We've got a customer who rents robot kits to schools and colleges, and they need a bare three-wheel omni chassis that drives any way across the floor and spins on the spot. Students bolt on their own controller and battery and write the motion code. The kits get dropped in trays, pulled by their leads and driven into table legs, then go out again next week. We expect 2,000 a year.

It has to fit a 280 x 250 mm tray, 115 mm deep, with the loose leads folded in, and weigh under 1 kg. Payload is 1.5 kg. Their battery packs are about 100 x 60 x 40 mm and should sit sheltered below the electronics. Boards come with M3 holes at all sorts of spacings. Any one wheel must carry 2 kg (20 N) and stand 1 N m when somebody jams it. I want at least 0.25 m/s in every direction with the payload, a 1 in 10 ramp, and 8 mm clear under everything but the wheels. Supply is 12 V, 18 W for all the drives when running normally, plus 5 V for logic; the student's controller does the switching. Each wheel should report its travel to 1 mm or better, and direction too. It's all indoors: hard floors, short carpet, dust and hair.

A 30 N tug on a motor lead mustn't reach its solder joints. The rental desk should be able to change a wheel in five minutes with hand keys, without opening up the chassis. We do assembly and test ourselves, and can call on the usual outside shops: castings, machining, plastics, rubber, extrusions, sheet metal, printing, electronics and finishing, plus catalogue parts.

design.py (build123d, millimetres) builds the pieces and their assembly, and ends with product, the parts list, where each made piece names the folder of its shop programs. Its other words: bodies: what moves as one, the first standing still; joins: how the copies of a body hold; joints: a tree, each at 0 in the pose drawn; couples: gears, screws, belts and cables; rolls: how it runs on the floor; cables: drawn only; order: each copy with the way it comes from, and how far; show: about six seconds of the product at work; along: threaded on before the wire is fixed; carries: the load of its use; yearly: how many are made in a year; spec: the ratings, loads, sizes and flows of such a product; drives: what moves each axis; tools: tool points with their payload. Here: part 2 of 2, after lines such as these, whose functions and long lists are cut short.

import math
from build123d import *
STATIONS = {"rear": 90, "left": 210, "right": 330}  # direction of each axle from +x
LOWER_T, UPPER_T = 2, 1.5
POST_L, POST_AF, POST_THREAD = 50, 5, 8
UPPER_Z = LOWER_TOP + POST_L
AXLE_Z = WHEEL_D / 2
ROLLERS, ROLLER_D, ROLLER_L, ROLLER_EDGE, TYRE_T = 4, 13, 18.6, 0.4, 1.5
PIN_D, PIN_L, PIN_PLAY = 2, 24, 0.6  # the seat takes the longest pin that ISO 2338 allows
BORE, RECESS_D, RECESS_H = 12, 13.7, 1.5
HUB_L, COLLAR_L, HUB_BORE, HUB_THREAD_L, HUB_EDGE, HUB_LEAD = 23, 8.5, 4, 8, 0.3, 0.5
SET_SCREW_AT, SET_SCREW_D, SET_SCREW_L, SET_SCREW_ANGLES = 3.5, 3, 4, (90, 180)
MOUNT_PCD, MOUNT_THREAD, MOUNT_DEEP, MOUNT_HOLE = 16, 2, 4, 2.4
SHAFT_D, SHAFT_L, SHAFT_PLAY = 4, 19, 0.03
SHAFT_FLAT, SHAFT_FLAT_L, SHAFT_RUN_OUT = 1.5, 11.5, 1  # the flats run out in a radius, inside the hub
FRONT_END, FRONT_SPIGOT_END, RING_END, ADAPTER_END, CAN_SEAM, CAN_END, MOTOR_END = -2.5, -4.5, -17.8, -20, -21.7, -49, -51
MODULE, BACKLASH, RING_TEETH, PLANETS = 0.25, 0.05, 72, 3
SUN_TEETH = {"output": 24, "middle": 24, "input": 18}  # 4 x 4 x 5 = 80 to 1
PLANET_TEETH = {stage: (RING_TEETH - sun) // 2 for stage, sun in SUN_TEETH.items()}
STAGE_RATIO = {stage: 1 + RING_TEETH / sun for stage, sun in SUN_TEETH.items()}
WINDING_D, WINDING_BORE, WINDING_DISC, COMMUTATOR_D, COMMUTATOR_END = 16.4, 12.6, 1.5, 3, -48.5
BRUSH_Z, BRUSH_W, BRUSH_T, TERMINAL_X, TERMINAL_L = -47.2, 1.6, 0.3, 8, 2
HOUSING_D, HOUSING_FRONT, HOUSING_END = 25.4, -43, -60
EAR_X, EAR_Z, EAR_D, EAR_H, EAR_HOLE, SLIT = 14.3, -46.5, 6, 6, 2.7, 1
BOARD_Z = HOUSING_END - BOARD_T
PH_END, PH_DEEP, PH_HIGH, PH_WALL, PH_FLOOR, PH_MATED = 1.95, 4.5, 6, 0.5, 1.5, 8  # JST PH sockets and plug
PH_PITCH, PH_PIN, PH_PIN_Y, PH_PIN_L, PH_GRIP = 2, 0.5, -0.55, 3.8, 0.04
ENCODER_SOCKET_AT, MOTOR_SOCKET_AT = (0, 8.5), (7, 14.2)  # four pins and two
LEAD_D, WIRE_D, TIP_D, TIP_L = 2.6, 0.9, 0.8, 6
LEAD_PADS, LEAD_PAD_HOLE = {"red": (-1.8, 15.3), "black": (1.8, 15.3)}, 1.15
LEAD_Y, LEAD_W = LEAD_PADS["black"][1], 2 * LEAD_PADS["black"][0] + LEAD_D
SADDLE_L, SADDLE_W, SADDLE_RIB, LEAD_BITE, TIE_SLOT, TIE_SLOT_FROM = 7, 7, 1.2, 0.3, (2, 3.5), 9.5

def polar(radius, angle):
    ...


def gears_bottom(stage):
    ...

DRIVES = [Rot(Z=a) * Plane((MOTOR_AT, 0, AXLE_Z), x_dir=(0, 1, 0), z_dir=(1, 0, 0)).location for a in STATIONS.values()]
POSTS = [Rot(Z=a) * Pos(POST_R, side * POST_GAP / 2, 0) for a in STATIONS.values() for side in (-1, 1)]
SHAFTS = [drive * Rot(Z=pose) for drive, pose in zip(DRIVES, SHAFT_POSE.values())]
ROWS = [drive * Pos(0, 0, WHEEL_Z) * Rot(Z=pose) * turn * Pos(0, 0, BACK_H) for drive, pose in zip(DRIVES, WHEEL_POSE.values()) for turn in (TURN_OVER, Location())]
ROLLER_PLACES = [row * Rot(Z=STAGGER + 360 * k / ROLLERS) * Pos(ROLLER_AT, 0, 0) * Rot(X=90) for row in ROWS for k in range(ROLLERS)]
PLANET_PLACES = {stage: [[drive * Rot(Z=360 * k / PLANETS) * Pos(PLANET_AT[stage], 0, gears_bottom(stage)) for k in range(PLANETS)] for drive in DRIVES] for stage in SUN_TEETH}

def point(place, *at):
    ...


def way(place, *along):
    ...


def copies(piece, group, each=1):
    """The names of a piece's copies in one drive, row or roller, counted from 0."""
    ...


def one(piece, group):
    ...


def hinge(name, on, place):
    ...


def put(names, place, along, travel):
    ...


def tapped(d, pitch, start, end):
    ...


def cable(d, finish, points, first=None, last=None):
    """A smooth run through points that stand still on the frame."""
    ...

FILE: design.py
def twin_lead(drive, run):
    """Red and black cores from their pads over the saddle, along the motor's back and then along the run, and their stripped tips."""
    middle = [Vector(point(drive, 0, LEAD_Y, z)) for z in (HOUSING_END, EAR_Z)] + [Vector(p[:3]) for p in run]
    side, sides = Vector(way(drive, LEAD_D / 2, 0, 0)), []
    for k, twist in enumerate([0, 0] + [p[3] for p in run]):
        along = ((middle[min(k + 1, len(middle) - 1)] - middle[k]) + (middle[k] - middle[max(k - 1, 0)])).normalized()
        side = (side - along * side.dot(along)).normalized().rotate(Axis((0, 0, 0), along), twist) * (LEAD_D / 2)
        sides.append(side)
    for (colour, pad), sign in zip(LEAD_PADS.items(), (-1, 1)):
        core = [point(drive, *pad, z) for z in (HOUSING_END, HOUSING_END + SADDLE_L)] + [p + s * sign for p, s in zip(middle[1:], sides[1:])]
        yield cable(LEAD_D, f"{colour} plastic", core, first=way(drive, 0, 0, 1), last=along)
        yield cable(TIP_D, "tin", [core[-1], core[-1] + along * TIP_L])


# The middle of each twin lead from under the lower deck to its loose end: x, y, z, and the twist since the point before
LEAD_RUNS = {
    "rear": [(-5.5, 63.5, 39.5, 5), (-2, 72.5, 43.5, -10), (6, 74.5, 48, 5), (16, 66.5, 53, 0), (23, 50, 62, 0), (19, 30, 75, 0), (8, 11, 89, 0),
             (-2, 4, 98, 0), (-22, 0, 103, -5), (-48, -5, 106, -5), (-70, -8, 104, 0), (-93, -10, 96, -5), (-108, -11, 85, -5), (-120, -12, 71, -5)],
    "left": [(-57, -27, 40, 0), (-64, -35, 43.5, 5), (-62, -43, 48, 0), (-52, -47.5, 51.5, 0), (-33, -43, 52, 5), (-15, -36, 55, 0),
             (0, -29, 61, 0), (8, -21, 70, 5), (10, -13, 80, 0), (9, -6, 89, 0), (5, -1, 98, 0), (-4, 3, 105, 0),
             (-23, 11.5, 109.5, 10), (-46, 14, 108, 15), (-71, 16, 99, 0), (-93, 18, 81, 0), (-119, 20, 50, 0)],
    "right": [(53.5, -25, 39, 15), (63.5, -28.5, 41.5, 0), (66.5, -34, 47.5, 5), (63, -38, 54, 5), (54, -37, 61.5, 5), (40, -31, 73, 10),
              (24, -22, 83, 10), (11, -12, 90, 50), (-1, -5, 98, 50), (-15, -2, 111, 50), (-28, 9, 114, 45), (-46, 25, 108, 35),
              (-65, 42, 93, -5), (-77, 50, 75, -5), (-87, 54, 57, -5), (-96, 58, 36, -5), (-100, 60, 15, 0)],
}
# The motor's own wires, from its terminals out of the window to their plug, in the gearmotor's coordinates
WIRE_Z = MOTOR_END - 0.6 * TERMINAL_L
PLUG_ENTRIES = [(MOTOR_SOCKET_AT[0] + side * PH_PITCH / 2, MOTOR_SOCKET_AT[1] - PH_PIN_Y, BOARD_Z - PH_MATED) for side in (1, -1)]
WIRE_RUNS = {
    "white": [(TERMINAL_X + BRUSH_W / 2, COMMUTATOR_D / 2, WIRE_Z), (12.5, 1.7, -52.8), (15.5, 5, -55.5), (15.5, 12, -59), (15.5, 16, -65), (15.5, 16, -70), (11.7, 15.3, -73.7), PLUG_ENTRIES[0]],
    "blue": [(TERMINAL_X + BRUSH_W / 2, -COMMUTATOR_D / 2, WIRE_Z), (12, -1.8, -52.6), (15.3, -2.7, -56.5), (14, -1.5, -63), (10, 3.5, -67.5), (7.5, 7.5, -71.5), (6.3, 11.5, -73.3), PLUG_ENTRIES[1]],
}

# The gearmotor comes whole; the screws and crimps that hold its parts together are left out
# Its parts: copies in each unit, material, finish, estimated grams
GEARMOTOR = "planetary gearbox motor 22 x 65, coreless, 12 V 6 W, 80:1, 120 rpm, ungrooved 4 mm shaft, with wires"
GEARMOTOR_PARTS = {
    "Gearhead front": (1, "zinc", "dark grey paint", 9), "Gearhead ring": (1, "steel", "black paint", 14),
    "Gearhead adapter": (1, "acetal (POM)", "#e4e2d8 plastic", 1.1), "Output bush": (2, "sintered bronze", "bronze", 0.3),
    "Output shaft": (1, "steel C45", "steel", 4.9), "Shaft clip": (1, "spring steel", "steel", 0.1),
    "Middle carrier": (1, "sintered steel", "steel", 3), "Input carrier": (1, "sintered steel", "steel", 3),
    "Planet": (2 * PLANETS, "steel", "steel", 0.5), "Input planet": (PLANETS, "acetal (POM)", "white plastic", 0.1),
    "Motor can": (1, "steel", "nickel", 39), "Motor magnet": (1, "neodymium magnet", "nickel", 13),
    "Rotor bush": (2, "sintered bronze", "bronze", 0.1), "Rotor shaft": (1, "stainless steel 420", "steel", 0.9),
    "Rotor winding": (1, "copper", "copper", 7), "Brush cap": (1, "PA6-GF30", "black plastic", 1.5), "Brush": (2, "phosphor bronze", "brass", 0.06),
}
STAGE_CARRIER = {"output": "Output shaft", "middle": "Middle carrier", "input": "Input carrier"}

pieces = {
    "Lower deck": {"folder": "lower_deck", "material": "aluminium 5052-H32", "finish": "black paint"},
    "Upper deck": {"folder": "upper_deck", "material": "aluminium 5052-H32", "finish": "black paint"},
    "Slot edging": {"folder": "slot_edging", "material": "PA6", "finish": "black plastic"},
    "Centre edging": {"folder": "centre_edging", "material": "PA6", "finish": "black plastic"},
    "Face plate": {"folder": "face_plate", "material": "PA6", "finish": "#7d8286 plastic"},
    "Back plate": {"folder": "back_plate", "material": "PA6", "finish": "#7d8286 plastic"},
    "Roller tyre": {"folder": "roller_tyre", "material": "TPE", "finish": "black rubber"},
    "Roller core": {"folder": "roller_core", "material": "PA6", "finish": "black plastic"},
    "Roller sleeve": {"folder": "roller_sleeve", "material": "brass C360", "finish": "brass"},
    "Hub": {"folder": "hub", "material": "aluminium 6061-T6", "finish": "aluminium",
            "threads": [tapped(4, 0.7, (0, 0, HUB_L), (0, 0, HUB_L - HUB_THREAD_L))]
            + [tapped(SET_SCREW_D, 0.5, (*polar(RECESS_D / 2, a), SET_SCREW_AT), (*polar(SHAFT_FLAT, a), SET_SCREW_AT)) for a in SET_SCREW_ANGLES]},
    "Hub cap": {"folder": "hub_cap", "material": "aluminium 6061-T6", "finish": "aluminium"},
    "Encoder housing": {"folder": "encoder_housing", "material": "ABS", "finish": "black plastic"},
    "Encoder vane": {"folder": "encoder_vane", "material": "ABS", "finish": "white plastic"},
    "Encoder board": {"folder": "encoder_board", "material": "FR4", "finish": "green plastic"},
    "Light barrier": {"bought": "reflective optical sensor ITR1201SR10AR", "material": "epoxy", "finish": "black plastic", "grams": 0.05},
    "Encoder socket": {"bought": "JST B4B-PH-K socket, 4 pins, 2 A", "material": "PA6", "finish": "white plastic", "grams": 0.2},
    "Motor socket": {"bought": "JST B2B-PH-K socket, 2 pins, 2 A", "material": "PA6", "finish": "white plastic", "grams": 0.1},
    "Motor plug": {"bought": "JST PHR-2 plug with crimp contacts, 2 pins, 2 A", "material": "PA6", "finish": "white plastic", "grams": 0.1},
    "Motor fuse": {"bought": "resettable fuse, size 1812, holds 0.5 A, trips at 1 A, 15 V", "material": "FR4", "finish": "black plastic", "grams": 0.05},
    "Lead tie": {"bought": "cable tie 2.5 x 100, nylon, 80 N", "material": "pa66", "finish": "black plastic", "grams": 0.1, "flexible": True},
    "Standoff": {"bought": "hexagon standoff M3 x 50, female-female, 5 across flats, brass", "material": "brass", "finish": "brass", "grams": 8.5,
                 "threads": [tapped(3, 0.5, (0, 0, 0), (0, 0, POST_THREAD)), tapped(3, 0.5, (0, 0, POST_L), (0, 0, POST_L - POST_THREAD))]},
    "Clamp nut": {"bought": "round knurled nut M2.5, brass", "material": "brass", "finish": "brass", "grams": 0.4, "threads": [tapped(2.5, 0.45, (0, 0, 0), (0, 0, 3))]},
    "Deck screw": {"bought": "ISO7045 M3x6"},
    "Motor screw": {"bought": "ISO7045 M2x5"},
    "Arm screw": {"bought": "ISO7045 M2x8"},
    "Board screw": {"bought": "ISO7045 M2x10"},
    "Clamp screw": {"bought": "ISO7045 M2.5x16"},
    "Hub screw": {"bought": "ISO4762 M4x12", "finish": "stainless steel"},
    "Set screw": {"bought": "ISO4026 M3x4", "finish": "blackened steel"},
    "Arm nut": {"bought": "ISO4032 M2"},
    "Board nut": {"bought": "ISO4032 M2"},
    "Roller pin": {"bought": "ISO2338 2x24"},
    **{name: {"bought": GEARMOTOR, "material": material, "finish": finish, "grams": grams} for name, (_, material, finish, grams) in GEARMOTOR_PARTS.items()},
}
pieces["Gearhead front"]["threads"] = [tapped(MOUNT_THREAD, 0.4, (*polar(MOUNT_PCD / 2, a), 0), (*polar(MOUNT_PCD / 2, a), -MOUNT_DEEP)) for a in range(0, 360, 90)]

bodies, joints, joins, couples, drives, cables = {"frame": ["Lower deck-1"]}, [], [], [], [], []
motor_steps, wheel_steps = [], []
OUT, IN = (0, 0, 1), (0, 0, -1)

for n, (station, drive) in enumerate(zip(STATIONS, DRIVES)):
    wheel, rotor = f"{station} wheel", f"{station} rotor"
    rows = (2 * n, 2 * n + 1)

    # Drive train: the rotor turns the wheel through three planetary stages
    bodies[wheel] = [one(p, n) for p in ("Output shaft", "Shaft clip", "Hub", "Hub cap", "Hub screw")] + copies("Set screw", n, 2)
    bodies[wheel] += copies("Face plate", n, 2) + copies("Back plate", n, 2)
    bodies[wheel] += [c for p in ("Roller pin", "Arm screw", "Arm nut") for c in copies(p, n, 2 * ROLLERS)]
    joints.append(hinge(wheel, "frame", drive))
    train = [(wheel, one("Output shaft", n)), (f"{station} middle carrier", one("Middle carrier", n)),
             (f"{station} input carrier", one("Input carrier", n)), (rotor, one("Rotor shaft", n))]
    planets = iter(copies("Planet", n, 2 * PLANETS) + copies("Input planet", n, PLANETS))
    for stage, (slow, slow_copy), (fast, fast_copy) in zip(SUN_TEETH, train, train[1:]):
        bodies[fast] = [fast_copy]
        joints.append(hinge(fast, "frame", drive * Pos(0, 0, gears_bottom(stage))))
        couples.append({"follows": fast, "drive": slow, "ratio": STAGE_RATIO[stage], "between": [fast_copy, slow_copy], "unit": True})
        for k, place in enumerate(PLANET_PLACES[stage][n]):
            name = f"{station} {stage} planet {k + 1}"
            bodies[name] = [next(planets)]
            joints.append(hinge(name, slow, place))
            couples.append({"follows": name, "drive": slow, "ratio": -RING_TEETH / PLANET_TEETH[stage], "between": [bodies[name][0], slow_copy], "unit": True})
    bodies[rotor] += [one("Rotor winding", n), one("Encoder vane", n)]
    # 11.9 mN m/A x 80, at an assumed 65% through the gears and 50 mA idle: 0.28 N m at 0.5 A, 1 N m near stall; the speed is without load
    drives.append({"joint": wheel, "by": [one("Motor can", n), one("Rotor winding", n)], "rated": 0.28, "peak": 1.0, "speed": 720, "brake": False})

    # Gearmotor with its encoder
    joins += [[one("Encoder vane", n), one("Rotor shaft", n), "glue"], [one("Encoder housing", n), one("Motor can", n), "clamp"]]
    joins += [[part, one("Encoder board", n), "solder"] for part in copies("Light barrier", n, 2) + [one("Encoder socket", n), one("Motor socket", n), one("Motor fuse", n)]]
    joins.append([one("Slot edging", n), "Lower deck-1", "glue"])
    joins += [[one("Motor plug", n), one("Motor socket", n), "press"], [one("Lead tie", n), one("Encoder housing", n), "tie"]]
    motor_steps += [
        {"group": f"{station} board", "steps": [
            {"put": [one("Encoder board", n)]},
            put(copies("Light barrier", n, 2), drive, OUT, 5),
            put([one("Encoder socket", n), one("Motor socket", n), one("Motor fuse", n)], drive, IN, 5)]},
        # The twin lead is soldered to the bare board first, and lies on the saddle as the board goes on
        {"group": f"{station} encoder", "steps": [
            {"put": [one("Encoder housing", n)]},
            put([f"@{station} board"], drive, IN, 10),
            put(copies("Board screw", n, 2), drive, OUT, 25),
            put(copies("Board nut", n, 2), drive, IN, 8),
            {"put": [one("Lead tie", n)], "in_place": "tied"}]},  # threaded through its slots from the housing's open front
        # The motor comes with its white and blue wires, which pass along the open slit into the window as the housing goes on
        {"group": f"{station} motor", "steps": [
            {"put": [c for name, (each, *_) in GEARMOTOR_PARTS.items() for c in copies(name, n, each)]},
            put([one("Encoder vane", n)], drive, IN, 8),
            put([f"@{station} encoder"], drive, IN, 20),
            put([one("Clamp screw", n)], drive, (0, -1, 0), 25),
            put([one("Clamp nut", n)], drive, (0, 1, 0), 15),  # 0.05 N m; the slit stays open
            put([one("Motor plug", n)], drive, IN, 8)]},
        put([f"@{station} motor"], drive, IN, SHAFT_L + 1),
        put(copies("Motor screw", n, 2), drive, OUT, 22),
    ]
    cables += twin_lead(drive, LEAD_RUNS[station])
    cables += [cable(WIRE_D, f"{colour} plastic", [point(drive, *p) for p in run], way(drive, 1, 0, 0), way(drive, *OUT)) for colour, run in WIRE_RUNS.items()]

    # Wheel: two rows of four rollers on a hub
    for r in rows:
        for k in range(r * ROLLERS, (r + 1) * ROLLERS):
            name = f"{station} roller {k % (2 * ROLLERS) + 1}"
            bodies[name] = [one(p, k) for p in ("Roller tyre", "Roller core", "Roller sleeve")]
            joints.append(hinge(name, wheel, ROLLER_PLACES[k]))
            joins += [[one("Roller tyre", k), one("Roller core", k), "overmould"], [one("Roller core", k), one("Roller sleeve", k), "overmould"]]
            # The core is moulded round the sleeve and the tyre round the core; only the pin is pushed in
            wheel_steps.append({"group": name, "steps": [
                {"put": [one("Roller sleeve", k)]},
                *[put([one(p, k)], ROLLER_PLACES[k], OUT, PIN_L) for p in ("Roller core", "Roller tyre", "Roller pin")]]})
        wheel_steps.append({"group": f"row {r + 1}", "steps": [
            {"put": [one("Back plate", r)]},
            *[put([f"@{station} roller {r % 2 * ROLLERS + k + 1}"], ROWS[r], OUT, 15) for k in range(ROLLERS)],
            put([one("Face plate", r)], ROWS[r], OUT, 15),
            put(copies("Arm nut", r, ROLLERS), ROWS[r], IN, 8),
            put(copies("Arm screw", r, ROLLERS), ROWS[r], OUT, 15)]})
    joins += [[one("Hub", n), plate, "press"] for plate in [one("Face plate", rows[0])] + copies("Back plate", n, 2)]
    joins += [[one("Hub cap", n), one(plate, rows[1]), "press"] for plate in ("Face plate", "Back plate")]
    wheel_steps += [
        {"group": wheel, "steps": [
            {"put": [f"@row {rows[0] + 1}"]},
            put([f"@row {rows[1] + 1}"], drive, OUT, 15),
            put([one("Hub", n)], drive, IN, HUB_L),
            put([one("Hub cap", n)], drive, OUT, 12),
            put([one("Hub screw", n)], drive, OUT, 20)]},  # 1.5 N m: 1900 N from cap to hub, none of it through the nylon
        put([f"@{wheel}"], drive, OUT, 20),
        *[put([screw], SHAFTS[n], (*polar(1, a), 0), 10) for screw, a in zip(copies("Set screw", n, 2), SET_SCREW_ANGLES)],
    ]


def slide_along_x(distance):
    """Every axis while the base runs so far along x: the rear wheel rolls, the front two turn back at half its speed and run sideways on their rollers."""
    move = {"roll": distance}
    for station in ("left", "right"):
        outward, across = polar(distance, STATIONS[station])
        move[f"{station} wheel"] = round(math.degrees(across / AXLE_Z))
        for k in range(2 * ROLLERS):
            move[f"{station} roller {k + 1}"] = round(math.degrees(outward / (ROLLER_D / 2))) * (1 if k < ROLLERS else -1)
    return move


product = {
    "name": "Three-wheel omni robot chassis",
    "yearly": 2000,
    "pieces": pieces,
    "bodies": bodies,
    # Every thread is locked as well, with medium thread locker, or with locking varnish at the ABS housings
    "joins": joins + [["Centre edging-1", "Upper deck-1", "glue"]],
    "joints": joints,
    "couples": couples,
    "drives": drives,
    "tools": [{"on": "Upper deck-1", "at": [0, 0, UPPER_Z + UPPER_T], "payload_kg": 1.5}],
    "carries": [{"on": ["Upper deck-1"], "newtons": 15}],
    # It runs in any direction and spins on the spot, on all three wheels; this is the one way in which the rear wheel rolls straight
    "rolls": {"along": [1, 0, 0], "wheels": [["rear wheel", *copies("Roller tyre", 0, 2 * ROLLERS)]]},
    # The chassis is sold bare: supply, H-bridges, main fuse and stop switch are the buyer's, and the leads end in stripped tips.
    # 12 V rail, 0.5 A a motor loaded and about 1.8 A stalled: one H-bridge a motor, through its red and black twin lead (0.5 mm2)
    #   to its encoder board, and on through a resettable fuse, a keyed plug (2 A) and the white and blue wires (AWG 26) to the brush terminals. There are no brakes.
    # 5 V rail, 17 mA an encoder: from the buyer's controller through the keyed socket on each board (5 V, ground, A, B).
    # The leads lie loose in the decks' edged openings; each is tied to its encoder housing.
    "cables": cables,
    "order": [
        {"put": ["Lower deck-1"]},
        {"put": copies("Slot edging", 0, len(STATIONS)), "from": [0, 0, 1], "travel": 10},
        *motor_steps,  # each lead is then drawn up through its curved slot, and later through the upper deck
        {"put": copies("Standoff", 0, len(POSTS)), "from": [0, 0, 1], "travel": 10},
        {"put": copies("Deck screw", 0, len(POSTS)), "from": [0, 0, -1], "travel": 45},
        *wheel_steps,
        {"group": "upper deck", "steps": [
            {"put": ["Upper deck-1"]},
            {"put": ["Centre edging-1"], "from": [0, 0, -1], "travel": 10}]},
        {"put": ["@upper deck"], "from": [0, 0, 1], "travel": 10},
        {"put": copies("Deck screw", 1, len(POSTS)), "from": [0, 0, 1], "travel": 10},
    ],
    "show": [
        {"move": slide_along_x(200), "seconds": 1.5},
        {"move": slide_along_x(-200), "seconds": 3},
        {"move": slide_along_x(0), "seconds": 1.5},
    ],
    "spec": {"grams": 700, "volts": 12, "watts": 18, "size": [230.8, 202.6, 98.5],
             "loads": [{"on": "Roller tyre-7", "newtons": 20, "way": [0, 0, 1]}, {"joint": "rear wheel", "newton_metres": 1.0}]},
}
